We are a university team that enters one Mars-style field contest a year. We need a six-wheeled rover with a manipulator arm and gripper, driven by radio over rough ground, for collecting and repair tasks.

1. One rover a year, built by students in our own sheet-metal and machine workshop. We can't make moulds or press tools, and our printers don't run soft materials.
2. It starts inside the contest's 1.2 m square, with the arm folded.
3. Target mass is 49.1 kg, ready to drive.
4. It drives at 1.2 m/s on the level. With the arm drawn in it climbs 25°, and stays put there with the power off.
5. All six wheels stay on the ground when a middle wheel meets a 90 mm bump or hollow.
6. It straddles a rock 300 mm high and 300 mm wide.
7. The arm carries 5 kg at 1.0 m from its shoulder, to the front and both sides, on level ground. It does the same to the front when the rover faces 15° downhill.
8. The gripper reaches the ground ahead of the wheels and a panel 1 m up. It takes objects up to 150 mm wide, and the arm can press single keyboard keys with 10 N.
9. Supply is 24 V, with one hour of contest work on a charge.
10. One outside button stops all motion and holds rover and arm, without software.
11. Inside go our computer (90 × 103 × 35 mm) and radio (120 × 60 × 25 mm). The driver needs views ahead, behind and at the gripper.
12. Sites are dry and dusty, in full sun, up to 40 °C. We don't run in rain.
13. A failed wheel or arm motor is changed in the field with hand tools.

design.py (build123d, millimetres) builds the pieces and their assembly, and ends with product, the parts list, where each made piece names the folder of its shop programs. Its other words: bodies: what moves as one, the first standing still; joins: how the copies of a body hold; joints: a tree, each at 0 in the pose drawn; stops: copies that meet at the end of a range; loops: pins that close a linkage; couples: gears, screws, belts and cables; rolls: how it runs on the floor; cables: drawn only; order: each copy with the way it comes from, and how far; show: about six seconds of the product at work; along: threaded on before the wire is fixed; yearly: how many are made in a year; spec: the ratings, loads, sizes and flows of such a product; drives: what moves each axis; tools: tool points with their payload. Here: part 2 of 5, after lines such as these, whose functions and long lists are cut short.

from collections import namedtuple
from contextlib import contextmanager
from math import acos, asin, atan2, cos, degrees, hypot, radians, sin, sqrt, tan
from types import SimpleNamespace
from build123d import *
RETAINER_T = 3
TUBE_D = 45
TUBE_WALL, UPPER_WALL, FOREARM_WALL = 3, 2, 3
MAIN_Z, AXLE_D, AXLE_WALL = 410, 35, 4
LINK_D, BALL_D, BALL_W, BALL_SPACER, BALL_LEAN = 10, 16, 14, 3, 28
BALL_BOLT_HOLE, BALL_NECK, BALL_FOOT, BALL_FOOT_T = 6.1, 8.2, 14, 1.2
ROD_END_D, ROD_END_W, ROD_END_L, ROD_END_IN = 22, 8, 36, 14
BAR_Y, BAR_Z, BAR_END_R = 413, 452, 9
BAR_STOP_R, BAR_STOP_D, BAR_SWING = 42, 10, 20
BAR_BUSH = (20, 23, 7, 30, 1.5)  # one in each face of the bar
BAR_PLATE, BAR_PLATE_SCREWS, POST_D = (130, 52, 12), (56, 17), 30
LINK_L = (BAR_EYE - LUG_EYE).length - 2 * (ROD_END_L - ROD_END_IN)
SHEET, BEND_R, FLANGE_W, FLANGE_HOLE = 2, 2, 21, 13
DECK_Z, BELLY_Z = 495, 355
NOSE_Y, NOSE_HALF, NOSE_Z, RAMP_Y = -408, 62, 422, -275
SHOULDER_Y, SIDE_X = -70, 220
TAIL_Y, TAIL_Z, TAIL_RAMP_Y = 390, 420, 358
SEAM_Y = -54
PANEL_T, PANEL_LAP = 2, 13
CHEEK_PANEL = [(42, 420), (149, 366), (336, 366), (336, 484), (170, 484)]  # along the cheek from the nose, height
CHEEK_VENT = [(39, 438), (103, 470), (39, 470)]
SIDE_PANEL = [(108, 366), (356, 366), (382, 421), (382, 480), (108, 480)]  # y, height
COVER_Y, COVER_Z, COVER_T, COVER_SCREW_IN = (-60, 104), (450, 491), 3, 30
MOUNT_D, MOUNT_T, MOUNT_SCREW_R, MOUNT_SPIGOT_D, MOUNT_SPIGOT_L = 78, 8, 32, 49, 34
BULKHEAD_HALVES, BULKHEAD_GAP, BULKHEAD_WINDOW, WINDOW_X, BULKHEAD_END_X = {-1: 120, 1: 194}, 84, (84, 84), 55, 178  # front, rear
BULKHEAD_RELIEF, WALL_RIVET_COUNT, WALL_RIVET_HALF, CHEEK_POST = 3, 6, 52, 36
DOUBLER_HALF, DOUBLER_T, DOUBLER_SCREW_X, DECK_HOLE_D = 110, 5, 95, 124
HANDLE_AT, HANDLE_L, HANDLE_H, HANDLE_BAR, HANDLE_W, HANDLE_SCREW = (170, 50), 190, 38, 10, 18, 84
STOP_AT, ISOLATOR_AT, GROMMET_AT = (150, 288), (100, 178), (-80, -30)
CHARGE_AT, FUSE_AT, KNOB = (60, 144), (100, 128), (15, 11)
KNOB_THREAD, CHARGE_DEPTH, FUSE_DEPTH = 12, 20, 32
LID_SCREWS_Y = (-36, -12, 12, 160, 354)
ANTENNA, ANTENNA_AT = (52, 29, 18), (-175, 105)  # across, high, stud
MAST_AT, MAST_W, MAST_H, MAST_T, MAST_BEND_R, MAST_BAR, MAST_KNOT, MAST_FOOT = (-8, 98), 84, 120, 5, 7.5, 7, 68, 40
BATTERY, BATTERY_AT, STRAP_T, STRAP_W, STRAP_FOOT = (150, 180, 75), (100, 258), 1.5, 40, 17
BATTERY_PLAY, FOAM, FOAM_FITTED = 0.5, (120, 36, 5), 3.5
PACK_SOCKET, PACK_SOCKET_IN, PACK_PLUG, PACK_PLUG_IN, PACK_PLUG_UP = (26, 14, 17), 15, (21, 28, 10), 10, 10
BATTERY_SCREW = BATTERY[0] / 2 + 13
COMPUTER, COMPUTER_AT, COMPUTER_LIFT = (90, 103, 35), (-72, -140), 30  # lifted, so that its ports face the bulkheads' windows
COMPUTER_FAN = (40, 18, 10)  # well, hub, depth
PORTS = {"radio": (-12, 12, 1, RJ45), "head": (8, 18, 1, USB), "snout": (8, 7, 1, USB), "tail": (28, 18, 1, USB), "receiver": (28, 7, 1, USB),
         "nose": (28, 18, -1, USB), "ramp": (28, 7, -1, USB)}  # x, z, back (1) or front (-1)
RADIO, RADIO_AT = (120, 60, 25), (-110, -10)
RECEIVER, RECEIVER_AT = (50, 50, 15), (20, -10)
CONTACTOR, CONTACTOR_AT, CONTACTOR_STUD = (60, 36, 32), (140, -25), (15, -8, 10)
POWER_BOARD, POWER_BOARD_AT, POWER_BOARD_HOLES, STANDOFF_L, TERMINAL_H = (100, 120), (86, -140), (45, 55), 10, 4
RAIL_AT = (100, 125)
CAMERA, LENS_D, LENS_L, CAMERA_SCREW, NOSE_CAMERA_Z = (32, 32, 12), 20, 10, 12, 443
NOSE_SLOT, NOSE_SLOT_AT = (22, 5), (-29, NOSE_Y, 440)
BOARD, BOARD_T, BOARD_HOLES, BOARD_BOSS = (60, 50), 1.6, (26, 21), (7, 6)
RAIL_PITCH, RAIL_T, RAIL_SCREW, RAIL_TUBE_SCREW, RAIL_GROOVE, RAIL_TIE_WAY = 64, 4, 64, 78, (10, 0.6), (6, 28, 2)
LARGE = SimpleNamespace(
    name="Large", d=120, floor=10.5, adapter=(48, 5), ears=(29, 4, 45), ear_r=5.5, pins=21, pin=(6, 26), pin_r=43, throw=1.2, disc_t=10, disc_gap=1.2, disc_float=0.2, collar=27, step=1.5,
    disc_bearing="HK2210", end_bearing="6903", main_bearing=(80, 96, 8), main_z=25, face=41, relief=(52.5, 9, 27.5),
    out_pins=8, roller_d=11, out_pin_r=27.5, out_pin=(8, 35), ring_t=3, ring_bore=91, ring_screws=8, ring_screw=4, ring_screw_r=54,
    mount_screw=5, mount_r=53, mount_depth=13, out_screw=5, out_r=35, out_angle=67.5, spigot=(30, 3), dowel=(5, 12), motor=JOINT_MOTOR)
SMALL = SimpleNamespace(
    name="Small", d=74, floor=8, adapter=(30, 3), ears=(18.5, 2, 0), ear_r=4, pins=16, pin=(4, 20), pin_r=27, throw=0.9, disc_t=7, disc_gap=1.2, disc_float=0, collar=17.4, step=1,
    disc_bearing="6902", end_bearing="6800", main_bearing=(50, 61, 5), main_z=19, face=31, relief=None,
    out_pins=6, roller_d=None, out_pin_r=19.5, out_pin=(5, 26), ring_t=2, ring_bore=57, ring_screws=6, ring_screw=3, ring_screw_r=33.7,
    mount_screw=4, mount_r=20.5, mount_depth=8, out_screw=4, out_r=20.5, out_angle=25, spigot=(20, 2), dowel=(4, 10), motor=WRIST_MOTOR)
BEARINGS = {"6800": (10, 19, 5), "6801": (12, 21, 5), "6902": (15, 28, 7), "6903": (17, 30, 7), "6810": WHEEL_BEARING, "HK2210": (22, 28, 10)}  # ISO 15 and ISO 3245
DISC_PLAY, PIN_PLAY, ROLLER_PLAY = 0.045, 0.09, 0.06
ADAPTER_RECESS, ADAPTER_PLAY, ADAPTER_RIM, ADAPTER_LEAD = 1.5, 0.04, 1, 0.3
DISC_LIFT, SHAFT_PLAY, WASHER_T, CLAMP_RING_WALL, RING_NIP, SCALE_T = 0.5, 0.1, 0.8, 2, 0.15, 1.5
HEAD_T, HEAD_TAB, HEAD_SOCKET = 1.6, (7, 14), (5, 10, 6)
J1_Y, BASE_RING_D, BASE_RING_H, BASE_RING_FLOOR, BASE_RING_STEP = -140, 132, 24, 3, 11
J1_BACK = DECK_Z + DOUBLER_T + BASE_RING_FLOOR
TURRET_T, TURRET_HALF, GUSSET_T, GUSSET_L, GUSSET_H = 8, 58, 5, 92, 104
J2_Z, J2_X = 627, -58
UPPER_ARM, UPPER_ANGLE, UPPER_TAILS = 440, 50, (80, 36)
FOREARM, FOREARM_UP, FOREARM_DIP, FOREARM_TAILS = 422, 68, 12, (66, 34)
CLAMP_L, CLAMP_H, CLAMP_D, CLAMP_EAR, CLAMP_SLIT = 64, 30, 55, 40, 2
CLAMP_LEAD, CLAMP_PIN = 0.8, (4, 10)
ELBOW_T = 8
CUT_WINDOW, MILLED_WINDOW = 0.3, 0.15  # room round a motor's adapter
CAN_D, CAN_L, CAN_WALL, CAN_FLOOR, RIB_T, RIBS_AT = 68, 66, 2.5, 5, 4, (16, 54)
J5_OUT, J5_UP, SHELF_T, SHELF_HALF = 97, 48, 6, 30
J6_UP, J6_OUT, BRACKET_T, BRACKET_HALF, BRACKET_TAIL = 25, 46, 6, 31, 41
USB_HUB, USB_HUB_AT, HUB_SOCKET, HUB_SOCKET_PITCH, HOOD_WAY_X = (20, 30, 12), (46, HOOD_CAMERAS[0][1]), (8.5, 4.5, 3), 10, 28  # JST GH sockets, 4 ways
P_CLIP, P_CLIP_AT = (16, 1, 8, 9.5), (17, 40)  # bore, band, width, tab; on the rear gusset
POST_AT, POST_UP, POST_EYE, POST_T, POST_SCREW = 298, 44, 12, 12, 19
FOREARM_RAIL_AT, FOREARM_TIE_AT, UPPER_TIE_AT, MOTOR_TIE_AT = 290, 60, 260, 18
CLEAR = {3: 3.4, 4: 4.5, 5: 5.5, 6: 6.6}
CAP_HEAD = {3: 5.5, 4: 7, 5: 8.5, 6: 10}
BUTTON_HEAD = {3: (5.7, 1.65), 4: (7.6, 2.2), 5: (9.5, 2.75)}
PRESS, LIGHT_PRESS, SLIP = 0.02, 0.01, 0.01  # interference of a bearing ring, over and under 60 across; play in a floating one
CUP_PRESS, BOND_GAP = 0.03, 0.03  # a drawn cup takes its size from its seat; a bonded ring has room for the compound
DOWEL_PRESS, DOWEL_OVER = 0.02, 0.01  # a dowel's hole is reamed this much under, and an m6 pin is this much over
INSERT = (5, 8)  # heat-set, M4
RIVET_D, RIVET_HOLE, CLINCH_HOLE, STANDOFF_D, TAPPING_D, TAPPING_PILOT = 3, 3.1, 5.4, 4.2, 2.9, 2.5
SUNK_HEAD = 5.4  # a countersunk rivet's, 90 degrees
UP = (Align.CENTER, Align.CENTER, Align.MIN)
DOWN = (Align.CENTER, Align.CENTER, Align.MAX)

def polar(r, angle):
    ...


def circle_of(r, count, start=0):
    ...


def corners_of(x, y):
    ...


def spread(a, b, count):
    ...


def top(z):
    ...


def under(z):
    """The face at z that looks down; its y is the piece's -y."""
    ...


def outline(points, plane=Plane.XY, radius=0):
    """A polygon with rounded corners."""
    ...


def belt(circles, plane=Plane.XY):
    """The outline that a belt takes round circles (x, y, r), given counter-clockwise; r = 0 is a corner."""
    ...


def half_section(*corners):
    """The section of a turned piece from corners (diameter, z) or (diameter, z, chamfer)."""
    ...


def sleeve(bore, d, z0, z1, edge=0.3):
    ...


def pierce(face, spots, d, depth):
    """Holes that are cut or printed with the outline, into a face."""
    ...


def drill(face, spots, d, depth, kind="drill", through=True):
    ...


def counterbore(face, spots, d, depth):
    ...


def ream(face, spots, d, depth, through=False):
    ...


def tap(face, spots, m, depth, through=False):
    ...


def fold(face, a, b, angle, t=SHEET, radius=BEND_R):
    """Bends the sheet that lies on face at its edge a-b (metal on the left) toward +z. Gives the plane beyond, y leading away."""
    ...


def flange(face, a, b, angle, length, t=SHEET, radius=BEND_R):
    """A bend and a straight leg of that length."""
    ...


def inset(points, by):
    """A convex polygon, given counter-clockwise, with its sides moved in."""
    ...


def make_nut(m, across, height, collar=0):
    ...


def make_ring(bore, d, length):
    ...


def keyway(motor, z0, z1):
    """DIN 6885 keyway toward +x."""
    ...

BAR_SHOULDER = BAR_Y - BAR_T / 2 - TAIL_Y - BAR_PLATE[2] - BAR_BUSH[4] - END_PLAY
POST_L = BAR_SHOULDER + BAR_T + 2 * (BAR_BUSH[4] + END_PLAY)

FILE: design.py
def make_differential_plate():
    with BuildPart() as part:
        with BuildSketch():
            RectangleRounded(*BAR_PLATE[:2], 6)
        extrude(amount=BAR_PLATE[2])
        face = top(BAR_PLATE[2])
        drill(face, corners_of(*BAR_PLATE_SCREWS), CLEAR[4], BAR_PLATE[2])
        ream(face, [(0, 0)], BAR_BUSH[0], BAR_PLATE[2], through=True)
        ream(face, [(BAR_STOP_R, 0)], BAR_STOP_D - DOWEL_PRESS, BAR_PLATE[2], through=True)
    return part.part


def make_differential_post():
    journal, spigot = BAR_BUSH[0], BAR_PLATE[2] - 0.5
    with BuildPart() as part:
        revolve(half_section((0, -spigot), (journal + 0.05, -spigot, 0.5), (journal + 0.05, 0), (POST_D, 0), (POST_D, BAR_SHOULDER, 0.5), (journal, BAR_SHOULDER), (journal, POST_L, 0.5), (0, POST_L)), Axis.Z)
        tap(top(POST_L), [(0, 0)], 6, 13)
    return part.part


def make_post_washer():
    with BuildPart() as part:
        Cylinder(POST_D / 2 - 1, RETAINER_T, align=UP)
        pierce(top(RETAINER_T), [(0, 0)], CLEAR[6], RETAINER_T)
    return part.part


def make_differential_link():
    with BuildPart() as part:
        revolve(half_section((0, 0), (LINK_D, 0, 0.5), (LINK_D, LINK_L, 0.5), (0, LINK_L)), Axis.Z)
        tap(top(LINK_L), [(0, 0)], 6, ROD_END_IN + 3)
        tap(under(0), [(0, 0)], 6, ROD_END_IN + 3)
    return part.part


def make_ball_spacer():
    """A cone that lets the rod end lean all the way. Its foot takes the screw's 6 kN into the aluminium at under 70 MPa, so the clamped stack carries the link's moment, not the thread."""
    with BuildPart() as part:
        revolve(half_section((BALL_BOLT_HOLE, 0), (BALL_FOOT, 0), (BALL_FOOT, BALL_FOOT_T), (BALL_NECK, BALL_SPACER), (BALL_BOLT_HOLE, BALL_SPACER)), Axis.Z)
    return part.part


def make_rod_end():
    """M6 male rod end: the ball's bore lies along z, the shank points to -x."""
    with BuildPart() as part:
        Cylinder(ROD_END_D / 2, ROD_END_W)
        with BuildSketch(Plane.YZ.offset(-ROD_END_D / 2 + 1)):
            Circle(3)
        extrude(amount=ROD_END_D / 2 - 1 - ROD_END_L)
        Sphere(BALL_D / 2 + 0.05, mode=Mode.SUBTRACT)
    return part.part


def make_rod_end_ball():
    with BuildPart() as part:
        Sphere(BALL_D / 2)
        Box(BALL_D + 1, BALL_D + 1, BALL_W, mode=Mode.INTERSECT)
        Hole(3.02)
    return part.part


# ---------------------------------------------------------------- Chassis box, in the rover's frame

def slope(a, b):
    """A face across the box through two points (y, z), front to back along the underside; z points in, as on all its faces."""
    return Plane((0, *a), (1, 0, 0), (0, a[1] - b[1], b[0] - a[0]))


NOSE = slope((NOSE_Y, DECK_Z), (NOSE_Y, NOSE_Z))
RAMP = slope((NOSE_Y, NOSE_Z), (RAMP_Y, BELLY_Z))
BELLY = slope((0, BELLY_Z), (1, BELLY_Z))
TAIL_RAMP = slope((TAIL_RAMP_Y, BELLY_Z), (TAIL_Y, TAIL_Z))
TAIL = slope((TAIL_Y, TAIL_Z), (TAIL_Y, DECK_Z))
DECK = slope((1, DECK_Z), (0, DECK_Z))
SIDES = {s: Plane((s * SIDE_X, 0, 0), (0, -s, 0), (-s, 0, 0)) for s in (1, -1)}
CHEEK_WAYS = {s: Vector(s * (SIDE_X - NOSE_HALF), SHOULDER_Y - NOSE_Y).normalized() for s in (1, -1)}
CHEEKS = {s: Plane((s * NOSE_HALF, NOSE_Y, 0), way * -s, (-s * way.Y, abs(way.X), 0)) for s, way in CHEEK_WAYS.items()}


def meet(a, b, c):
    """Where three planes meet."""
    u, v, w = a.z_dir, b.z_dir, c.z_dir
    return (v.cross(w) * u.dot(a.origin) + w.cross(u) * v.dot(b.origin) + u.cross(v) * w.dot(c.origin)) / u.dot(v.cross(w))


def angle_of(a, b):
    return a.z_dir.get_angle(b.z_dir)


def back_from(face, bound, distance):
    """The plane that cuts face so far inside its edge with bound, square to face."""
    way = (bound.z_dir - face.z_dir * bound.z_dir.dot(face.z_dir)).normalized()
    return Plane(meet(face, bound, Plane(face.origin, z_dir=way.cross(face.z_dir))) + way * distance, z_dir=way)


def bend_start(face, bound):
    return back_from(face, bound, (BEND_R + SHEET) * tan(radians(angle_of(face, bound)) / 2))


def flat(face, spot):
    return tuple(face.to_local_coords(Vector(spot)))[:2]


def edge_between(face, bound, ends, margins=(0, 0)):
    """The edge of face along bound, between two other bounds, with the metal on its left."""
    a, b = (meet(face, bound, end) for end in ends)
    along = (b - a).normalized()
    a, b = flat(face, a + along * margins[0]), flat(face, b - along * margins[1])
    return (a, b) if face.z_dir.cross(along).dot(bound.z_dir) > 0 else (b, a)


def wall(face, bounds):
    """The flat of a face inside its bounds, which are given in turn."""
    return outline([flat(face, meet(face, a, b)) for a, b in zip(bounds, [*bounds[1:], bounds[0]])], face)


def flanged_wall(face, edges):
    """edges: (neighbour, margins); with margins, a flange lies inside that neighbour."""
    lines = [bend_start(face, n.offset(SHEET)) if margins else n for n, margins in edges]
    extrude(wall(face, lines), SHEET)
    for k, (neighbour, margins) in enumerate(edges):
        if margins:
            angle = angle_of(face, neighbour)
            ends = edge_between(face, lines[k], (lines[k - 1], lines[(k + 1) % len(lines)]), margins)
            flange(face, *ends, angle, FLANGE_W - (BEND_R + SHEET) * tan(radians(angle) / 2))


def seam(outer, flanged, ends, margins, count):
    """Fastener places on the outer sheet, along the flange of the other; z points out."""
    line = back_from(outer.offset(SHEET), flanged, FLANGE_HOLE)
    a, b = edge_between(outer, line, ends, margins)
    return [Plane(outer.from_local_coords(p), z_dir=-outer.z_dir).location for p in spread(Vector(a), Vector(b), count)]


def outside(face, spots):
    return [Plane(p, (0, 0, 1) if abs(face.z_dir.Z) < 0.1 else (1, 0, 0), -face.z_dir).location for p in spots]


def on_cheek(side, spots):
    return [CHEEKS[side].origin + CHEEK_WAYS[side] * s + Vector(0, 0, z) for s, z in spots]


def on_side(side, spots):
    return [Vector(side * SIDE_X, y, z) for y, z in spots]


def on_level(z, centre, spots):
    return [Vector(centre[0] + x, centre[1] + y, z) for x, y in spots]


def punch(places, d, depth=2 * SHEET):
    with Locations(*places):
        Cylinder(d / 2, depth, align=DOWN, mode=Mode.SUBTRACT)


def countersink(places):
    for place in places:
        drill(Plane(place), [(0, 0)], RIVET_HOLE, SHEET, "countersink")
    with Locations(*places):
        Cone(RIVET_HOLE / 2, SUNK_HEAD / 2, (SUNK_HEAD - RIVET_HOLE) / 2, align=DOWN, mode=Mode.SUBTRACT)


def rivets_of_cheek(s):
    return seam(NOSE, CHEEKS[s], (DECK, RAMP), (17, 16), 4) + seam(RAMP, CHEEKS[s], (NOSE, BELLY), (32, 34), 8) + seam(BELLY, CHEEKS[s], (RAMP, SIDES[s]), (28, 68), 4)


def rivets_of_shoulder(s):
    return seam(CHEEKS[s], SIDES[s], (DECK, BELLY), (18, 18), 6)


def rivets_of_side(s):
    return seam(BELLY, SIDES[s], (CHEEKS[s], TAIL_RAMP), (60, 30), 5) + seam(TAIL, SIDES[s], (DECK, TAIL_RAMP), (20, 18), 3)


BOX_MIDDLE = (DECK_Z + BELLY_Z) / 2
BULKHEADS = {fore: Plane((0, J1_Y + fore * BULKHEAD_GAP, BOX_MIDDLE), (fore, 0, 0), (0, -fore, 0)) for fore in (1, -1)}
BULKHEAD_WALLS = {-1: CHEEKS, 1: SIDES}


def rivets_of_wall(s, fore):
    """Through a wall into a bulkhead's end flange, which points to the tail. They lie flush, under the dark panel and the cover"""
    web, margin = Plane(BULKHEADS[fore].offset(SHEET * (fore > 0)).origin, z_dir=(0, 1, 0)), DECK_Z - BOX_MIDDLE - WALL_RIVET_HALF
    return seam(BULKHEAD_WALLS[fore][s], web, (DECK, BELLY), (margin, margin), WALL_RIVET_COUNT)


def screws_of_cheek(s):
    return seam(DECK, CHEEKS[s], (NOSE, SIDES[s]), (48, 62), 3)


def screws_of_side(s):
    return outside(DECK, [Vector(s * (SIDE_X - FLANGE_HOLE), y, DECK_Z) for y in LID_SCREWS_Y])


def panel_screws(s):
    cheek, side = inset(CHEEK_PANEL, PANEL_LAP / 2 + 0.5), inset(SIDE_PANEL, PANEL_LAP / 2 + 0.5)
    return outside(CHEEKS[s], on_cheek(s, cheek)), outside(SIDES[s], on_side(s, side))


def mount_screws(s):
    return outside(SIDES[s], on_side(s, [(y, MAIN_Z + z) for y, z in circle_of(MOUNT_SCREW_R, 4, 45)]))


COVER_SCREWS = [(y, sum(COVER_Z) / 2) for y in (COVER_Y[0] + COVER_SCREW_IN, COVER_Y[1] - COVER_SCREW_IN)]
BULKHEAD_SPOTS = [(x, y * (BULKHEAD_GAP - FLANGE_HOLE)) for y in (1, -1) for x in (-DOUBLER_SCREW_X, 0, DOUBLER_SCREW_X)]
BULKHEAD_ENDS = [(x, BULKHEAD_GAP - FLANGE_HOLE) for x in (-BULKHEAD_END_X, BULKHEAD_END_X)]
BULKHEAD_RIVETS = outside(BELLY, on_level(BELLY_Z, (0, J1_Y), BULKHEAD_SPOTS + BULKHEAD_ENDS))
BULKHEAD_SCREWS = outside(DECK, on_level(DECK_Z, (0, J1_Y), BULKHEAD_ENDS))
DOUBLER_SCREWS = outside(DECK, on_level(DECK_Z, (0, J1_Y), BULKHEAD_SPOTS))
TAIL_SCREWS = seam(DECK, TAIL, (SIDES[1], SIDES[-1]), (130, 130), 2)
BAR_PLATE_PLACES = outside(TAIL, [Vector(x, TAIL_Y, BAR_Z + z) for x, z in corners_of(*BAR_PLATE_SCREWS)])
BATTERY_SCREWS = outside(BELLY, [Vector(s * BATTERY_AT[0] + x, BATTERY_AT[1], BELLY_Z) for s in (1, -1) for x in (-BATTERY_SCREW, BATTERY_SCREW)])
RAIL_SCREWS = outside(BELLY, [Vector(s * RAIL_AT[0] + x, RAIL_AT[1], BELLY_Z) for s in (1, -1) for x in (-RAIL_SCREW, RAIL_SCREW)])
STANDOFFS = outside(BELLY, on_level(BELLY_Z, POWER_BOARD_AT, corners_of(*POWER_BOARD_HOLES)))
UNITS = {"Computer": (COMPUTER, COMPUTER_AT), "Radio": (RADIO, RADIO_AT), "Receiver": (RECEIVER, RECEIVER_AT), "Contactor": (CONTACTOR, CONTACTOR_AT)}
HULL_CAMERAS = outside(NOSE, [(0, NOSE_Y, NOSE_CAMERA_Z + 5)]) + outside(RAMP, [(0, (NOSE_Y + 3 * RAMP_Y) / 4, (NOSE_Z + 3 * BELLY_Z) / 4)]) + outside(TAIL_RAMP, [(0, (TAIL_Y + TAIL_RAMP_Y) / 2, (TAIL_Z + BELLY_Z) / 2)])
CAMERA_SCREWS = [(CAMERA_SCREW, CAMERA_SCREW), (-CAMERA_SCREW, -CAMERA_SCREW)]
MAST_SCREWS = outside(DECK, on_level(DECK_Z, MAST_AT, [(x, MAST_FOOT - 12) for x in (-MAST_W / 3, MAST_W / 3)]))
HANDLE_SCREWS = outside(DECK, on_level(DECK_Z, HANDLE_AT, [(0, -HANDLE_SCREW), (0, HANDLE_SCREW)]))


def unit_screws(size):
    return corners_of(size[0] / 2 - 7, size[1] / 2 - 7)[::1 if size is COMPUTER else 2]


def make_hull():
    """One sheet from the nose along the belly to the tail."""
    under_deck = DECK.offset(SHEET)
    faces = [NOSE, RAMP, BELLY, TAIL_RAMP, TAIL]
    with BuildPart() as part:
        for k, face in enumerate(faces):
            front = bend_start(face, faces[k - 1]) if k else under_deck
            back = bend_start(face, (*faces, under_deck)[k + 1])
            flanks = [CHEEKS] if k < 2 else [CHEEKS, SIDES] if k == 2 else [SIDES]
            extrude(wall(face, [front, *[f[1] for f in flanks], back, *[f[-1] for f in flanks[::-1]]]), SHEET)
            if face is TAIL:
                flange(face, *edge_between(face, back, (SIDES[1], SIDES[-1]), (FLANGE_W + 4,) * 2), 90, FLANGE_W - BEND_R - SHEET)
            else:
                fold(face, *edge_between(face, back, (flanks[-1][1], flanks[-1][-1])), angle_of(face, faces[k + 1]))
        punch([p for s in (1, -1) for p in rivets_of_cheek(s) + rivets_of_side(s)] + BULKHEAD_RIVETS, RIVET_HOLE)
        punch(TAIL_SCREWS + BAR_PLATE_PLACES + RAIL_SCREWS + BATTERY_SCREWS, CLINCH_HOLE)
        punch(STANDOFFS, STANDOFF_D)
        punch([p for size, at in UNITS.values() for p in outside(BELLY, on_level(BELLY_Z, at, unit_screws(size)))], CLEAR[3])
        punch(HULL_CAMERAS, LENS_D + 0.6)
        with BuildSketch(NOSE.shift_origin(NOSE_SLOT_AT)):
            SlotOverall(*NOSE_SLOT)
        extrude(amount=SHEET, mode=Mode.SUBTRACT)
        punch([p * Pos(*spot) for p in HULL_CAMERAS for spot in CAMERA_SCREWS], CLEAR[3])
    return part.part


def cheek(s):
    """A post crosses the window behind the dark panel, and takes the front bulkhead."""
    face, (tip, low, heel, crown, high) = CHEEKS[s], inset(CHEEK_PANEL, PANEL_LAP)
    post = (rivets_of_wall(s, -1)[0].position - face.origin).dot(CHEEK_WAYS[s])
    ahead, behind = ([(post + way * CHEEK_POST / 2, z) for z in (low[1], high[1])] for way in (-1, 1))
    with BuildPart() as part:
        flanged_wall(face, [(DECK, (18, 30)), (NOSE, (5, 5)), (RAMP, (16, 16)), (BELLY, (16, 30)), (SIDES[s], None)])
        for points, radius in (([tip, low, *ahead, high], 9), ([crown, heel, *behind], 9), (CHEEK_VENT, 2)):
            extrude(outline([flat(face, p) for p in on_cheek(s, points)], face, radius), SHEET, mode=Mode.SUBTRACT)
        punch(rivets_of_cheek(s) + rivets_of_shoulder(s), RIVET_HOLE)
        punch(screws_of_cheek(s) + panel_screws(s)[0], CLINCH_HOLE)
        countersink(rivets_of_wall(s, -1))
    return part.part


def make_left_cheek():
    return cheek(1)


def make_right_cheek():
    return cheek(-1)


def side(s):
    face = SIDES[s]
    with BuildPart() as part:
        flanged_wall(face, [(DECK, (16, 22)), (CHEEKS[s], (5, 5)), (BELLY, (16, 8)), (TAIL_RAMP.offset(SHEET), None), (TAIL, (10, 5))])
        extrude(outline([flat(face, p) for p in on_side(s, inset(SIDE_PANEL, PANEL_LAP))], face, 9), SHEET, mode=Mode.SUBTRACT)
        punch(outside(face, on_side(s, [(0, MAIN_Z)])), MOUNT_SPIGOT_D + 0.4)
        punch(rivets_of_shoulder(s) + rivets_of_side(s), RIVET_HOLE)
        punch(screws_of_side(s) + panel_screws(s)[1] + mount_screws(s) + outside(face, on_side(s, COVER_SCREWS)) * (s > 0), CLINCH_HOLE)
        countersink(rivets_of_wall(s, 1))
    return part.part


def make_left_side():
    return side(1)


def make_right_side():
    return side(-1)


def bulkhead(fore, ends=()):
    """The two carry the arm out to the box's walls, to which their end flanges are riveted; the web lies on z = 0, y is up from the box's middle."""
    half, reach = (DECK_Z - BELLY_Z) / 2 - 2 * SHEET - BEND_R, BULKHEAD_HALVES[fore]
    inner, tab = BULKHEAD_WALLS[fore][1].offset(SHEET), half - BULKHEAD_RELIEF
    angle = angle_of(BULKHEADS[fore], inner)
    setback = (BEND_R + SHEET) * tan(radians(angle) / 2)
    span = meet(BULKHEADS[fore], inner, DECK).X - setback
    with BuildPart() as part:
        with BuildSketch():
            Rectangle(2 * reach, 2 * half)
            Rectangle(2 * span, 2 * tab)
            fillet(vertices().filter_by(lambda v: abs(v.X) < span - 1 and abs(v.Y) < half - 1), SHEET)
            with Locations((WINDOW_X, 0), (-WINDOW_X, 0)):
                RectangleRounded(*BULKHEAD_WINDOW, 15, mode=Mode.SUBTRACT)
            for x in ends:
                with Locations((0.82 * x, 0)):
                    SlotOverall(BULKHEAD_WINDOW[1], 60, rotation=90, mode=Mode.SUBTRACT)
        extrude(amount=SHEET)
        for up, d in ((1, CLINCH_HOLE), (-1, RIVET_HOLE)):
            lip = flange(Plane.XY, (up * reach, up * half), (-up * reach, up * half), 90, FLANGE_W - BEND_R - SHEET)
            pierce(lip.offset(SHEET), [(x, FLANGE_HOLE - BEND_R - SHEET) for x in (-DOUBLER_SCREW_X, 0, DOUBLER_SCREW_X, *ends)], d, SHEET)
        for s in (1, -1):
            lip = flange(Plane.XY, (s * span, -s * tab), (s * span, s * tab), -fore * angle, FLANGE_W - setback)
            pierce(lip.offset(SHEET), [(y, FLANGE_HOLE - setback) for y in spread(-WALL_RIVET_HALF, WALL_RIVET_HALF, WALL_RIVET_COUNT)], RIVET_HOLE, SHEET)
    return part.part


def make_front_bulkhead():
    return bulkhead(-1)


def make_rear_bulkhead():
    return bulkhead(1, [x for x, _ in BULKHEAD_ENDS])


def make_deck():
    with BuildPart() as part:
        extrude(wall(DECK, [NOSE, CHEEKS[1], SIDES[1], Plane.XZ.offset(0.25 - SEAM_Y), SIDES[-1], CHEEKS[-1]]), SHEET)
        punch(screws_of_cheek(1) + screws_of_cheek(-1) + DOUBLER_SCREWS + BULKHEAD_SCREWS, CLEAR[4])
        pierce(top(DECK_Z), [(0, J1_Y)], DECK_HOLE_D, SHEET)
    return part.part


STOP_HOLE, GROMMET, GROMMET_GATE = 22.3, (18, 22, 28), 8


def make_lid():
    with BuildPart() as part:
        extrude(wall(DECK, [Plane.XZ.offset(-0.25 - SEAM_Y), SIDES[1], TAIL, SIDES[-1]]), SHEET)
        punch(screws_of_side(1) + screws_of_side(-1) + TAIL_SCREWS + HANDLE_SCREWS, CLEAR[4])
        punch(MAST_SCREWS, CLINCH_HOLE)
        pierce(top(DECK_Z), [STOP_AT, ISOLATOR_AT, ANTENNA_AT], STOP_HOLE, SHEET)  # 22 mm panel hole, IEC 60947-5-1
        pierce(top(DECK_Z), [CHARGE_AT, FUSE_AT], KNOB_THREAD + 0.2, SHEET)
        pierce(top(DECK_Z), [GROMMET_AT], GROMMET[1], SHEET)
        with Locations((*GROMMET_AT, DECK_Z)):  # lets the arm's cables out when the lid comes off
            Box(GROMMET_GATE, GROMMET_AT[1] - SEAM_Y, SHEET, align=(Align.CENTER, Align.MAX, Align.MAX), mode=Mode.SUBTRACT)
    return part.part


def dark_panel(corners):
    points = [(x - corners[0][0], y - corners[0][1]) for x, y in corners]
    with BuildPart() as part:
        extrude(outline(points, radius=3), PANEL_T)
        drill(top(PANEL_T), inset(points, PANEL_LAP / 2 + 0.5), CLEAR[5], PANEL_T)
    return part.part


def make_cheek_panel():
    return dark_panel(CHEEK_PANEL)


def make_side_panel():
    return dark_panel(SIDE_PANEL)


def make_side_cover():
    with BuildPart() as part:
        extrude(outline([(y, z) for y, z in zip((*COVER_Y, *COVER_Y[::-1]), (COVER_Z[0],) * 2 + (COVER_Z[1],) * 2)], radius=2), COVER_T)
        pierce(top(COVER_T), COVER_SCREWS, CLEAR[4], COVER_T)
    return part.part


def make_handle():
    """Stands on z = 0, along x."""
    foot, lean = HANDLE_L / 2, 0.45 * HANDLE_H
    with BuildPart() as part:
        with BuildSketch(Plane.XZ):
            add(outline([(-foot - lean, -HANDLE_H), (foot + lean, -HANDLE_H), (foot - lean, HANDLE_H), (lean - foot, HANDLE_H)], radius=12))
            grip, inner = HANDLE_H - HANDLE_BAR, foot - 2 * HANDLE_BAR
            add(outline([(-inner - 0.3 * grip, -grip), (inner + 0.3 * grip, -grip), (inner - 0.3 * grip, grip), (0.3 * grip - inner, grip)], radius=7), mode=Mode.SUBTRACT)
            Rectangle(2 * HANDLE_L, 3 * HANDLE_H, align=(Align.CENTER, Align.MAX), mode=Mode.SUBTRACT)
        extrude(amount=HANDLE_W / 2, both=True)
        chamfer(part.edges().filter_by(lambda e: abs(abs(e.center().Y) - HANDLE_W / 2) < 0.01 and e.center().Z > 1), 1.5)
        pierce(under(0), [(HANDLE_SCREW, 0), (-HANDLE_SCREW, 0)], *INSERT)
        pierce(under(0), [(HANDLE_SCREW, 0), (-HANDLE_SCREW, 0)], CLEAR[4], 12)
    return part.part


def make_mast_bracket():
    """The open truss for the radio mast; its foot lies on z = 0."""
    half, start = MAST_W / 2, MAST_T + MAST_BEND_R
    with BuildPart() as part:
        extrude(outline([(-half, start), (half, start), (half, MAST_FOOT), (-half, MAST_FOOT)]), MAST_T)
        pierce(top(MAST_T), [(x, MAST_FOOT - 12) for x in (-MAST_W / 3, MAST_W / 3)], CLEAR[4], MAST_T)
        upright, rim, high = fold(Plane.XY, (-half, start), (half, start), 90, MAST_T, MAST_BEND_R), half - MAST_BAR, MAST_H - start
        with BuildSketch(upright):
            Rectangle(MAST_W, high, align=(Align.CENTER, Align.MIN))
            for points in ([(-rim + 5, 11), (rim - 5, 11), (0, MAST_KNOT - 10)], [(-rim + 2, high + 2), (0, MAST_KNOT + 4), (rim - 2, high + 2), (0, 2 * high)],
                           *([(s * rim, 16), (s * rim, high - 11), (s * 4.5, MAST_KNOT - 2)] for s in (1, -1))):
                add(outline(points, radius=1), mode=Mode.SUBTRACT)
        extrude(amount=MAST_T)
    return part.part


def make_battery_tray():
    """Its turned-up ends keep the battery from sliding."""
    half, reach = BATTERY[1] / 2 - BEND_R + BATTERY_PLAY, BATTERY_SCREW + 8
    with BuildPart() as part:
        with BuildSketch():
            Rectangle(2 * STRAP_W, 2 * half)
            RectangleRounded(2 * reach, STRAP_W, 4)
        extrude(amount=SHEET)
        for s in (1, -1):
            flange(Plane.XY, (s * STRAP_W, s * half), (-s * STRAP_W, s * half), 90, 20)
        pierce(top(SHEET), [(BATTERY_SCREW, 0), (-BATTERY_SCREW, 0)], CLEAR[4], SHEET)
    return part.part


def make_battery_strap():
    """A hat section; its crown lies on z = 0 and its feet toward +z."""
    half, width = BATTERY[0] / 2 + BATTERY_PLAY - BEND_R, STRAP_W / 2
    with BuildPart() as part:
        extrude(outline(corners_of(half, width)), STRAP_T)
        for s in (1, -1):
            drop = BATTERY[2] + FOAM_FITTED - 2 * BEND_R - STRAP_T
            leg_face = flange(Plane.XY, (s * half, -s * width), (s * half, s * width), 90, drop, STRAP_T)
            foot = flange(leg_face, (width, drop), (-width, drop), -90, STRAP_FOOT - 1, STRAP_T)
            pierce(foot.offset(STRAP_T), [(0, BATTERY_SCREW - half - 2 * BEND_R - STRAP_T)], CLEAR[4], STRAP_T)
    return part.part


def make_battery_pad():
    """As it is before the strap squeezes it."""
    with BuildPart() as part:
        Box(*FOAM, align=UP)
    return part.part


PACK_MOUTH = Pos(0, BATTERY[1] / 2 - PACK_SOCKET_IN - PACK_SOCKET[1] / 2, BATTERY[2] + PACK_PLUG_UP)


def make_battery_plug():
    """It goes in along y; the socket's mouth is y = 0."""
    with BuildPart() as part:
        with BuildSketch(Plane.XZ.offset(-PACK_PLUG_IN)):
            Rectangle(PACK_PLUG[0], PACK_PLUG[2])
            chamfer(vertices().group_by(Axis.X)[0], 2.5)
        extrude(amount=PACK_PLUG[1])
    return part.part


def make_battery():
    with BuildPart() as part:
        Box(*BATTERY, align=UP)
        fillet(part.edges(), 3)
        with Locations((0, BATTERY[1] / 2 - PACK_SOCKET_IN, BATTERY[2])):
            Box(*PACK_SOCKET, align=UP)
        add(PACK_MOUTH * make_battery_plug(), mode=Mode.SUBTRACT)
    return part.part


def make_unit(size):
    """A cased unit with tapped holes underneath."""
    with BuildPart() as part:
        Box(*size, align=UP)
        fillet(part.edges().filter_by(Axis.Z), 4)
        pierce(top(8), unit_screws(size), 3, 8)
    return part.part


def make_computer():
    with BuildPart() as part:
        add(make_unit(COMPUTER))
        with Locations(*[(x, 0, COMPUTER[2]) for x in spread(12 - COMPUTER[0] / 2, COMPUTER[0] / 2 - 12, 9)]):
            Box(5, COMPUTER[1], 12, align=DOWN, mode=Mode.SUBTRACT)
        well, hub, deep = COMPUTER_FAN
        pierce(top(COMPUTER[2]), [(0, 0)], well, deep)
        Cylinder(hub / 2, COMPUTER[2], align=UP)
        for x, z, way, (wide, high) in PORTS.values():
            with Locations((x, way * COMPUTER[1] / 2, z)):
                Box(wide, 8, high, mode=Mode.SUBTRACT)
    return part.part


def make_usb_hub():
    with BuildPart() as part:
        add(make_unit(USB_HUB))
        with Locations(top(USB_HUB[2])), GridLocations(0, HUB_SOCKET_PITCH, 1, 3):
            Box(*HUB_SOCKET, align=DOWN, mode=Mode.SUBTRACT)
    return part.part


def make_contactor():
    x, y, high = CONTACTOR_STUD
    with BuildPart() as part:
        add(make_unit(CONTACTOR))
        with Locations((x, y, CONTACTOR[2]), (-x, y, CONTACTOR[2])):
            Cylinder(3, high, align=UP)
    return part.part


def make_hex_spacer():
    """M3, tapped below and with a stud above."""
    with BuildPart() as part:
        with BuildSketch():
            RegularPolygon(2.75, 6, major_radius=False)
        extrude(amount=COMPUTER_LIFT)
        Cylinder(1.5, COMPUTER_LIFT + 6, align=UP)
        pierce(under(0), [(0, 0)], 3, 8)
    return part.part


def make_antenna():
    """A dome on a hollow M22 stud; the panel's face is z = 0."""
    d, high, stud = ANTENNA
    with BuildPart() as part:
        revolve(half_section((0, -2), (14, -2), (14, -stud), (22, -stud), (22, 0), (d, 0), (d - 4, high), (0, high)), Axis.Z)
        fillet(part.edges().sort_by(Axis.Z)[-1], 14)
    return part.part


def make_camera():
    """Its front lies on z = 0, the lens above."""
    with BuildPart() as part:
        Box(*CAMERA, align=DOWN)
        fillet(part.edges().filter_by(Axis.Z), 2)
        revolve(half_section((0, 0), (LENS_D, 0), (LENS_D, LENS_L, 1), (LENS_D - 6, LENS_L), (LENS_D - 8, LENS_L - 2), (0, LENS_L - 1)), Axis.Z)
        pierce(Plane.XY, CAMERA_SCREWS, 3, 8)
    return part.part


def make_stop_button():
    """22 mm mushroom button; the panel's face is z = 0."""
    with BuildPart() as part:
        revolve(half_section((0, -38), (22, -38), (22, 0), (28, 0), (28, 4, 1), (18, 4), (18, 14), (26, 18), (26, 34), (50, 40), (50, 46, 2), (30, 50), (0, 51)), Axis.Z)
    return part.part


def make_isolator():
    """Battery switch with its key; the panel's face is z = 0."""
    with BuildPart() as part:
        revolve(half_section((0, -36), (22, -36), (22, 0), (32, 0), (32, 6, 1), (16, 6), (16, 16), (0, 16)), Axis.Z)
        with Locations((0, 0, 14)):
            Box(30, 8, 14, align=UP)
    return part.part


def make_capped_fitting(depth):
    """The charge socket or the fuse holder, with its screw cap; the panel's face is z = 0."""
    d, high = KNOB
    with BuildPart() as part:
        revolve(half_section((0, -depth), (KNOB_THREAD, -depth, 0.5), (KNOB_THREAD, 0), (d + 2, 0), (d + 2, 2), (d, 2), (d, high, 2), (0, high)), Axis.Z)
    return part.part


def make_panel_nut():
    return make_nut(22, 28, 5)


def make_grommet():
    bore, groove, lip = GROMMET
    with BuildPart() as part:
        revolve(half_section((bore, 2, 0.8), (lip, 2, 1), (lip, 0), (groove, 0), (groove, -SHEET), (groove + 1.8, -SHEET), (groove - 1, -SHEET - 3), (bore, -SHEET - 3, 0.8)), Axis.Z)
    return part.part


def make_insert():
    with BuildPart() as part:
        Cylinder(INSERT[0] / 2, INSERT[1], align=DOWN)
        Hole(2)
    return part.part


# ---------------------------------------------------------------- Boards and their carriers

BOARD_SCREWS = [BOARD_HOLES, (-BOARD_HOLES[0], -BOARD_HOLES[1])]


def bare_board(size, holes):
    with BuildPart() as part:
        with BuildSketch():
            RectangleRounded(*size, 3)
        extrude(amount=BOARD_T)
        pierce(top(BOARD_T), corners_of(*holes), 3.2, BOARD_T)
    return part.part


def make_motor_board():
    return bare_board(BOARD, BOARD_HOLES)

def make_power_board():
    return bare_board(POWER_BOARD, POWER_BOARD_HOLES)


def board_seat(face):
    """Four bosses on a face: two take screws, two have pegs."""
    d, high = BOARD_BOSS
    with Locations(*on_face(face, corners_of(*BOARD_HOLES))):
        Cylinder(d / 2, high, align=UP)
    with Locations(*on_face(face.offset(high), [(x, -y) for x, y in BOARD_SCREWS])):
        Cylinder(1.4, BOARD_T + 1, align=UP)
    pierce(face.offset(high), BOARD_SCREWS, TAPPING_PILOT, high + RAIL_T - 1)


def on_face(face, spots):
    return [face.location * Pos(*spot) for spot in spots]


def make_board_rail():
    """Carries three motor boards; the groove seats it on a tube, over two cable ties."""
    with BuildPart() as part:
        with BuildSketch():
            RectangleRounded(3 * RAIL_PITCH, BOARD[1] + 2, 3)
        extrude(amount=RAIL_T)
        Box(3 * RAIL_PITCH, *RAIL_GROOVE, align=UP, mode=Mode.SUBTRACT)
        with GridLocations(RAIL_PITCH, 0, 2, 1):
            Box(*RAIL_TIE_WAY, align=UP, mode=Mode.SUBTRACT)
        for x in (-RAIL_PITCH, 0, RAIL_PITCH):
            board_seat(Plane((x, 0, RAIL_T)))
        pierce(top(RAIL_T), [(RAIL_SCREW, 0), (-RAIL_SCREW, 0)], CLEAR[4], RAIL_T)
        pierce(top(RAIL_T), [(RAIL_TUBE_SCREW, 0), (-RAIL_TUBE_SCREW, 0)], CLEAR[3], RAIL_T)
    return part.part


# ---------------------------------------------------------------- Cycloidal gearbox

def disc_levels(stage):
    """The width of the discs' bearings, and where each begins."""
    width = BEARINGS[stage.disc_bearing][2]
    return width, DISC_LIFT, DISC_LIFT + width + stage.disc_gap


def discs_top(stage):
    return disc_levels(stage)[0] + disc_levels(stage)[2]


def end_levels(stage):
    """Where the eccentric's tail bearing and its nose bearing begin."""
    return DISC_LIFT - stage.step - BEARINGS[stage.end_bearing][2], discs_top(stage) + stage.step


def motor_face(stage):
    return -stage.floor - stage.adapter[1]


def motor_shoulder(stage):
    return end_levels(stage)[0] - motor_face(stage) - 0.5


def adapter_top(stage):
    return ADAPTER_RECESS - 0.2 - stage.floor


def motor_screw_seat(stage):
    """The heads lie sunk in the adapter."""
    return adapter_top(stage) - BUTTON_HEAD[stage.motor.screw][1] - 0.2


def adapter_outline(stage, plane, room=0):
    """Square with four ears, oval with two; with room, the window by which it pilots a link."""
    ears = [(*spot, stage.ear_r + room) for spot in circle_of(*stage.ears)]
    waist = (0, 0, stage.adapter[0] / 2 + ADAPTER_RIM + room)
    return belt(ears if len(ears) > 2 else [ears[0], waist, ears[1], waist], plane)


def out_pin_spots(stage):
    return circle_of(stage.out_pin_r, stage.out_pins)


def chamber_d(stage):
    return round(2 * (stage.pin_r + 2 * stage.throw) - stage.pin[0] + 0.4, 1)


def main_top(stage):
    return stage.main_z + stage.main_bearing[2]


def main_press(stage):
    return PRESS if stage is LARGE else LIGHT_PRESS


def mount_spots(stage):
    return circle_of(stage.mount_r, 4, 45)


def ring_spots(stage):
    return circle_of(stage.ring_screw_r, stage.ring_screws, 180 / stage.ring_screws)


def out_spots(stage):
    return corners_of(*polar(stage.out_r, stage.out_angle))


def dowel_spot(stage):
    return [(0, -stage.out_r)]


def housing(stage):
    """A cup: the motor's adapter in a recess in its back, the tail bearing in its floor, ring pins in its wall, the crossed-roller bearing in its mouth."""
    seat, relief, ledge, recess = stage.main_bearing[1], 2 * stage.pin_r + stage.pin[0] + 0.6, discs_top(stage), stage.adapter[0]
    rim, back, tail, tail_d = main_top(stage) - RING_NIP, -stage.floor, end_levels(stage)[0], BEARINGS[stage.end_bearing][1]
    with BuildPart() as part:
        revolve(half_section((recess, back, 0.3), (stage.d, back, 1), (stage.d, rim, 0.5), (seat, rim, 0.4), (seat, stage.main_z),
                             (relief, stage.main_z), (relief, ledge), (chamber_d(stage), ledge), (chamber_d(stage), 0), (tail_d - LIGHT_PRESS, 0, 0.3), (tail_d - LIGHT_PRESS, tail),
                             (tail_d - 3, tail), (tail_d - 3, back + ADAPTER_RECESS), (recess, back + ADAPTER_RECESS)), Axis.Z)
        ream(top(ledge), circle_of(stage.pin_r, stage.pins), stage.pin[0] - DOWEL_PRESS, stage.pin[1])
        tap(under(back), circle_of(*stage.ears), stage.motor.screw, stage.floor, through=True)
        tap(top(rim), ring_spots(stage), stage.ring_screw, 2.5 * stage.ring_screw + 1)
        tap(under(-stage.floor), mount_spots(stage), stage.mount_screw, stage.mount_depth, through=stage.mount_depth == stage.floor)
        if stage.relief:
            counterbore(under(-stage.floor), [polar(stage.relief[0], 90 * k + 15 * j) for k in range(4) for j in range(-2, 3)], *stage.relief[1:])
    return part.part


def motor_adapter(stage):
    """Screwed to the gearmotor on the bench, and to the housing from outside: the motor comes off with the gearbox shut and on its link"""
    motor, back, high, spigot = stage.motor, motor_face(stage), adapter_top(stage), stage.adapter[0] - ADAPTER_PLAY
    with BuildPart() as part:
        extrude(adapter_outline(stage, top(back)), stage.adapter[1])
        revolve(half_section((0, -stage.floor), (spigot, -stage.floor), (spigot, high, ADAPTER_LEAD), (0, high)), Axis.Z)
        ream(top(high), [(0, 0)], motor.pilot, high - back, through=True)
        chamfer(part.edges().filter_by(lambda e: e.is_closed).sort_by(Axis.Z)[0], ADAPTER_LEAD)
        counterbore(top(high), circle_of(motor.screw_r, 4), BUTTON_HEAD[motor.screw][0] + 0.3, high - motor_screw_seat(stage))
        drill(top(motor_screw_seat(stage)), circle_of(motor.screw_r, 4), CLEAR[motor.screw], motor_screw_seat(stage) - back)
        drill(top(-stage.floor), circle_of(*stage.ears), CLEAR[motor.screw], stage.adapter[1])
    return part.part


def cycloid(stage, steps=12):
    """The path of a ring pin as the disc sees it, moved in by the pin's radius."""
    points, count = [], (stage.pins - 1) * steps
    for k in range(count):
        angle = 360 * k / count
        pin = Vector(polar(stage.pin_r, angle)) - Vector(polar(stage.throw, stage.pins * angle))
        normal = Vector(polar(stage.pin_r, angle)) - Vector(polar(stage.throw * stage.pins, stage.pins * angle))
        points.append(pin - normal.normalized() * ((stage.pin[0] + DOWEL_OVER) / 2 + DISC_PLAY))
    return points


def disc(stage):
    width = stage.disc_t
    with BuildPart() as part:
        with BuildSketch():
            with BuildLine():
                Spline(*cycloid(stage, 16), periodic=True)
            make_face()
        extrude(amount=width)
        ream(top(width), [(0, 0)], BEARINGS[stage.disc_bearing][1] - (CUP_PRESS if stage.disc_float else LIGHT_PRESS), width, through=True)
        ream(top(width), out_pin_spots(stage), (stage.roller_d or stage.out_pin[0] + DOWEL_OVER) + 2 * stage.throw + PIN_PLAY, width, through=True)
    return part.part


def eccentric(stage):
    """Two journals half a turn apart, thrown along y, between a locating tail bearing and a floating nose bearing. The bore has play, so the gearmotor's shaft carries only the key's torque."""
    (width, low, high), journal, (end, _, end_w), (tail, nose) = disc_levels(stage), BEARINGS[stage.disc_bearing][0], BEARINGS[stage.end_bearing], end_levels(stage)
    bore, seat, collar = stage.motor.shaft + SHAFT_PLAY, end - SLIP, (low + width + stage.disc_float, high - stage.disc_float)
    middle = [(end + 2.4, collar[0]), (stage.collar, collar[0]), (stage.collar, collar[1]), (end + 2.4, collar[1])]
    # Needles run on the journals themselves, and washers stand for the shoulders; ball bearings are pressed on
    shoulders, journal = ((low, high + width), journal) if stage.disc_float else ((tail + end_w, nose), journal + LIGHT_PRESS)
    with BuildPart() as part:
        revolve(half_section((bore, tail, 0.3), (end + LIGHT_PRESS, tail, 0.3), (end + LIGHT_PRESS, shoulders[0]), (end + 2.4, shoulders[0]), *middle, (end + 2.4, shoulders[1]), (seat, shoulders[1]),
                             (seat, nose + end_w, 0.3), (bore, nose + end_w)), Axis.Z)
        for throw, start in ((stage.throw, low), (-stage.throw, collar[1])):
            with BuildSketch(top(start)):
                with Locations((0, throw)):
                    Circle(journal / 2)
                Circle(bore / 2 + 0.5, mode=Mode.SUBTRACT)
            extrude(amount=width + stage.disc_float)
        keyway(stage.motor, tail, nose + end_w)
    return part.part


def make_needle_bearing():
    """A drawn cup; the bore is the circle under its needles."""
    bore, d, width = BEARINGS[LARGE.disc_bearing]
    with BuildPart() as part:
        revolve(sleeve(bore + 0.03, d, 0, width), Axis.Z)
    return part.part


def make_disc_washer():
    """Keeps a large disc on its journal; the hub bears on the end bearing's inner ring."""
    bore = BEARINGS[LARGE.end_bearing][0]
    with BuildPart() as part:
        revolve(half_section((bore + 0.1, 0), (LARGE.collar, 0), (LARGE.collar, WASHER_T, 0.2), (bore + 3.5, WASHER_T), (bore + 3.5, LARGE.step, 0.2), (bore + 0.1, LARGE.step, 0.2)), Axis.Z)
    return part.part


def output_flange(stage):
    bore, nose, low = stage.main_bearing[0], BEARINGS[stage.end_bearing], discs_top(stage) + DISC_LIFT
    seat, spigot = end_levels(stage)[1] + nose[2] + SHAFT_PLAY, stage.spigot[0] - 0.04
    with BuildPart() as part:
        revolve(half_section((0, seat + 1.5), (nose[1] - 3, seat + 1.5), (nose[1] - 3, seat), (nose[1] - LIGHT_PRESS, seat), (nose[1] - LIGHT_PRESS, low, 0.4), (bore + 3.2, low, 0.4), (bore + 3.2, stage.main_z),
                             (bore + main_press(stage), stage.main_z), (bore + main_press(stage), stage.face, 0.5), (spigot, stage.face), (spigot, stage.face + stage.spigot[1], 0.5), (0, stage.face + stage.spigot[1])), Axis.Z)
        ream(under(low), out_pin_spots(stage), stage.out_pin[0] - DOWEL_PRESS, stage.out_pin[1] - discs_top(stage))
        tap(top(stage.face), out_spots(stage), stage.out_screw, 3.5 * stage.out_screw - 4)
        ream(top(stage.face), dowel_spot(stage), stage.dowel[0] - DOWEL_PRESS, stage.dowel[1] - stage.dowel[0])
    return part.part


def clamp_ring_d(stage):
    return stage.main_bearing[0] + 2 * CLAMP_RING_WALL - 0.6


def clamp_ring(stage):
    """Pushed home on the bearing's inner ring and bonded to the flange with retaining compound; the link backs it up."""
    with BuildPart() as part:
        revolve(sleeve(stage.main_bearing[0] + 0.1, clamp_ring_d(stage), main_top(stage), stage.face), Axis.Z)
    return part.part


def bearing_ring(stage):
    """Nips the bearing's outer ring, and stands clear of its seal and inner ring."""
    with BuildPart() as part:
        with BuildSketch():
            Circle(stage.d / 2)
            Circle(stage.ring_bore / 2, mode=Mode.SUBTRACT)
        extrude(amount=stage.ring_t)
        drill(top(stage.ring_t), ring_spots(stage), CLEAR[stage.ring_screw], stage.ring_t)
    return part.part


def make_encoder_ring(stage):
    return make_ring(clamp_ring_d(stage) + 0.1, clamp_ring_d(stage) + 2 * SCALE_T, 3.5)


def head_socket_r(stage):
    return stage.d / 2 + HEAD_TAB[0] - HEAD_SOCKET[0] / 2 - 0.5


def make_read_head(stage):
    """An arc of board under two of the ring's screws. Its socket hangs beside the housing and faces away from the turning link."""
    inner, reach = clamp_ring_d(stage) / 2 + SCALE_T + 0.4, 180 / stage.ring_screws + 9
    with BuildPart() as part:
        revolve(outline([(inner, 0), (stage.d / 2, 0), (stage.d / 2, HEAD_T), (inner, HEAD_T)], Plane.XZ.rotated((0, 0, -reach))), Axis.Z, 2 * reach)
        with Locations((inner + 0.2, 0, HEAD_T)):
            Box(6, 12, 2, align=(Align.MIN, Align.CENTER, Align.MIN))
        with Locations((stage.d / 2, 0, 0)):
            Box(2 * HEAD_TAB[0], HEAD_TAB[1], HEAD_T, align=UP)
        with Locations((head_socket_r(stage), 0, 0)):
            Box(*HEAD_SOCKET, align=DOWN)
        pierce(top(HEAD_T), [ring_spots(stage)[0], ring_spots(stage)[-1]], CLEAR[stage.ring_screw], HEAD_T)
    return part.part


def make_large_housing():
    return housing(LARGE)


def make_small_housing():
    return housing(SMALL)


def make_large_motor_adapter():
    return motor_adapter(LARGE)


def make_small_motor_adapter():
    return motor_adapter(SMALL)


def make_large_disc():
    return disc(LARGE)


def make_small_disc():
    return disc(SMALL)


def make_large_eccentric():
    return eccentric(LARGE)


def make_small_eccentric():
    return eccentric(SMALL)


def make_large_output_flange():
    return output_flange(LARGE)


def make_small_output_flange():
    return output_flange(SMALL)


def make_large_roller():
    with BuildPart() as part:
        revolve(sleeve(LARGE.out_pin[0] + DOWEL_OVER + ROLLER_PLAY, LARGE.roller_d, 0, discs_top(LARGE) + DISC_LIFT - 0.4, 0.2), Axis.Z)
    return part.part


def make_large_clamp_ring():
    return clamp_ring(LARGE)


def make_small_clamp_ring():
    return clamp_ring(SMALL)


def make_large_bearing_ring():
    return bearing_ring(LARGE)


def make_small_bearing_ring():
    return bearing_ring(SMALL)


# ---------------------------------------------------------------- Arm

def make_arm_doubler():
    with BuildPart() as part:
        with BuildSketch():
            RectangleRounded(2 * DOUBLER_HALF, 2 * BULKHEAD_GAP, 10)
        extrude(amount=DOUBLER_T)
        extrude(adapter_outline(LARGE, Plane.XY, CUT_WINDOW), DOUBLER_T, mode=Mode.SUBTRACT)
        pierce(top(DOUBLER_T), mount_spots(LARGE), CLEAR[5], DOUBLER_T)
        drill(top(DOUBLER_T), BULKHEAD_SPOTS, CLEAR[4], DOUBLER_T)
    return part.part


def make_base_ring():
    bore = 2 * (LARGE.ears[0] + LARGE.ear_r + 1.5)
    with BuildPart() as part:
        revolve(half_section((bore, 0), (BASE_RING_D, 0, 0.5), (BASE_RING_D, BASE_RING_STEP), (BASE_RING_D - 1.5, BASE_RING_STEP + 0.5), (BASE_RING_D - 1.5, BASE_RING_H, 2),
                             (LARGE.d + 0.1, BASE_RING_H, 0.5), (LARGE.d + 0.1, BASE_RING_FLOOR), (bore, BASE_RING_FLOOR)), Axis.Z)
        drill(under(0), mount_spots(LARGE), CLEAR[5], BASE_RING_FLOOR)
    return part.part


def output_holes(stage, face, depth):
    """What a plate on an output flange needs: pilot, screws and dowel."""
    ream(face, [(0, 0)], stage.spigot[0], depth, through=True)
    drill(face, out_spots(stage), CLEAR[stage.out_screw], depth)
    drill(face, dowel_spot(stage), stage.dowel[0] + 0.1, depth)


TURRET_FLOOR = J1_BACK + LARGE.floor + LARGE.face + TURRET_T
SHOULDER_UP = J2_Z - TURRET_FLOOR


def make_turret_base():
    with BuildPart() as part:
        extrude(belt([(J2_X + 1, TURRET_HALF - 3, 3), (J2_X + 1, 3 - TURRET_HALF, 3), (0, 0, LARGE.d / 2)]), TURRET_T)
        output_holes(LARGE, top(TURRET_T), TURRET_T)
    return part.part


def make_turret_upright():
    """The shoulder's axis is z."""
    half = TURRET_HALF - 2
    with BuildPart() as part:
        extrude(belt([(-half, -SHOULDER_UP, 0), (half, -SHOULDER_UP, 0), (0, 0, LARGE.d / 2)]), TURRET_T)
        extrude(adapter_outline(LARGE, Plane.XY, CUT_WINDOW), TURRET_T, mode=Mode.SUBTRACT)
        drill(top(TURRET_T), mount_spots(LARGE), CLEAR[5], TURRET_T)
    return part.part


def make_turret_gusset():
    """A trussed web between base and upright."""
    shelf, post = 40, 36
    with BuildPart() as part:
        extrude(outline([(0, 0), (GUSSET_L - 14, 0), (GUSSET_L - 14, 6), (post + 14, shelf), (post, shelf + 6), (post, GUSSET_H - 10), (0, GUSSET_H - 10)]), GUSSET_T)
        for window in ([(7, shelf + 4), (post - 7, shelf + 4), (post - 7, GUSSET_H - 17), (7, GUSSET_H - 17)], [(7, 9), (post - 6, shelf - 4), (7, shelf - 4)], [(16, 7), (GUSSET_L - 26, 7), (post + 5, shelf - 4)]):
            extrude(outline(window, radius=2.5), GUSSET_T, mode=Mode.SUBTRACT)
        tap(top(GUSSET_T), [P_CLIP_AT], 3, GUSSET_T, through=True)
    return part.part


def pinch_spots():
    return [(s * (CLAMP_L / 2 - 7), CLAMP_D / 2 + 5) for s in (1, -1)]


CLAMP_EAR_Y, CLAMP_SEAT = CLAMP_D / 2 + 11.5, {"Large": 9, "Small": 4}


def tube_clamp(stage):
    """Bolts on an output flange at z = 0; the tube runs along x. A dowel through the crown sets the link's length and twist, and two screws draw the slit shut."""
    heel, high = -CLAMP_EAR_Y if stage is LARGE else -CLAMP_D / 2, CLAMP_H + CLAMP_D / 2
    with BuildPart() as part:
        extrude(belt([(heel + 1, 1, 1), (CLAMP_EAR_Y - 1, 1, 1), (CLAMP_EAR_Y - 3, CLAMP_EAR - 3, 3), (0, CLAMP_H, CLAMP_D / 2), (heel + 3, CLAMP_EAR - 3 if stage is LARGE else 9, 3)], Plane.YZ), CLAMP_L / 2, both=True)
        ream(Plane.YZ.offset(CLAMP_L / 2), [(0, CLAMP_H)], TUBE_D + 0.04, CLAMP_L, through=True)
        chamfer(part.edges().filter_by(GeomType.CIRCLE).filter_by(lambda e: e.is_closed), CLAMP_LEAD)
        ream(top(high), [(0, 0)], CLAMP_PIN[0] - DOWEL_PRESS, (CLAMP_D - TUBE_D) / 2 + 0.5, through=True)
        with Locations((0, 0, CLAMP_H)):
            Box(CLAMP_L, CLAMP_D, CLAMP_SLIT, align=(Align.CENTER, Align.MIN, Align.CENTER), mode=Mode.SUBTRACT)
        pierce(under(0), [(0, 0)], stage.spigot[0], stage.spigot[1] + 0.5)
        drill(under(0), [(x, -y) for x, y in dowel_spot(stage)], stage.dowel[0] + 0.1, stage.dowel[0] + 1, through=False)
        drill(under(0), out_spots(stage), CLEAR[stage.out_screw], CLAMP_SEAT[stage.name])
        counterbore(top(high), out_spots(stage), CAP_HEAD[stage.out_screw] + 1, high - CLAMP_SEAT[stage.name])
        counterbore(top(high), pinch_spots(), CAP_HEAD[5] + 1, high - CLAMP_EAR + 2)
        drill(top(CLAMP_EAR - 2), pinch_spots(), CLEAR[5], CLAMP_EAR - 2 - CLAMP_H, through=False)
        tap(top(CLAMP_H - CLAMP_SLIT / 2), pinch_spots(), 5, 13)
    return part.part


def make_large_tube_clamp():
    return tube_clamp(LARGE)


def make_small_tube_clamp():
    return tube_clamp(SMALL)


def arm_tube(length, tails, wall, crown, rail=False):
    """x runs from one axis to the next; crown: the side on which the clamps' dowels enter."""
    with BuildPart() as part:
        with BuildSketch(Plane.YZ.offset(-tails[0])):
            Circle(TUBE_D / 2)
            Circle(TUBE_D / 2 - wall, mode=Mode.SUBTRACT)
        extrude(amount=length + sum(tails))
        ream(Plane(Vector(crown) * TUBE_D / 2, (1, 0, 0), crown), [(0, 0), (length, 0)], CLAMP_PIN[0] + DOWEL_PRESS, wall + 0.5, through=True)
        if rail:
            tap(under(-TUBE_D / 2), [(FOREARM_RAIL_AT + x, 0) for x in (-RAIL_TUBE_SCREW, RAIL_TUBE_SCREW)], 3, 3.5, through=True)
            tap(top(TUBE_D / 2), [(POST_AT - POST_SCREW, 0)], 3, 3.5, through=True)
    return part.part


def make_upper_arm_tube():
    return arm_tube(UPPER_ARM, UPPER_TAILS, UPPER_WALL, (0, 0, 1))


def make_forearm_tube():
    return arm_tube(FOREARM, FOREARM_TAILS, FOREARM_WALL, (0, 1, 0), rail=True)


def make_elbow_plate():
    """On the back of the elbow's housing; it carries the forearm's clamp above the motor."""
    with BuildPart() as part:
        reach = FOREARM_UP + CLAMP_EAR_Y - 3
        extrude(belt([(0, 0, LARGE.d / 2), (CLAMP_L / 2 - 5, reach, 5), (5 - CLAMP_L / 2, reach, 5)]), ELBOW_T)
        face = top(ELBOW_T)
        extrude(adapter_outline(LARGE, Plane.XY, CUT_WINDOW), ELBOW_T, mode=Mode.SUBTRACT)
        drill(face, mount_spots(LARGE), CLEAR[5], ELBOW_T)
        tap(face, [(x, FOREARM_UP + y) for x, y in out_spots(LARGE)], 5, ELBOW_T, through=True)
        ream(face, [(x, FOREARM_UP + y) for x, y in dowel_spot(LARGE)], LARGE.dowel[0] - DOWEL_PRESS, ELBOW_T, through=True)
    return part.part


def make_wrist_can():
    """Bolts on the back of the first wrist gearbox and surrounds its motor."""
    with BuildPart() as part:
        revolve(half_section((SMALL.adapter[0], 0, 0.5), (CAN_D, 0, 0.5), (CAN_D, CAN_L, 0.5), (CAN_D - 2 * CAN_WALL, CAN_L, 0.5), (CAN_D - 2 * CAN_WALL, CAN_FLOOR), (SMALL.adapter[0], CAN_FLOOR)), Axis.Z)
        extrude(adapter_outline(SMALL, Plane.XY, MILLED_WINDOW), CAN_FLOOR, mode=Mode.SUBTRACT)
        drill(under(0), mount_spots(SMALL), CLEAR[4], CAN_FLOOR)
    return part.part


def make_wrist_rib():
    with BuildPart() as part:
        shelf = J5_UP - SHELF_T
        extrude(belt([(0, 0, CAN_D / 2 + 4.5), (SHELF_HALF - 5, shelf, 0), (5 - SHELF_HALF, shelf, 0)]), RIB_T)
        pierce(top(RIB_T), [(0, 0)], CAN_D + 0.3, RIB_T)
    return part.part


def make_wrist_shelf():
    """The yaw axis is z; x runs back along the can."""
    with BuildPart() as part:
        reach = J5_OUT - RIBS_AT[0] + 2
        extrude(belt([(0, 0, SHELF_HALF + 2), (reach, 4 - SHELF_HALF, 4), (reach, SHELF_HALF - 4, 4)]), SHELF_T)
        extrude(adapter_outline(SMALL, Plane.XY.rotated((0, 0, 90)), CUT_WINDOW), SHELF_T, mode=Mode.SUBTRACT)
        drill(top(SHELF_T), mount_spots(SMALL), CLEAR[4], SHELF_T)
    return part.part


ROLL_FACE = Plane((0, J6_OUT, J6_UP), (1, 0, 0), (0, 1, 0))
TAIL_FACE = Plane((0, -BRACKET_TAIL, BRACKET_T / 2), (1, 0, 0), (0, -1, 0))
WRIST_PLATE_SCREWS = [(-16, 0), (16, 0)]
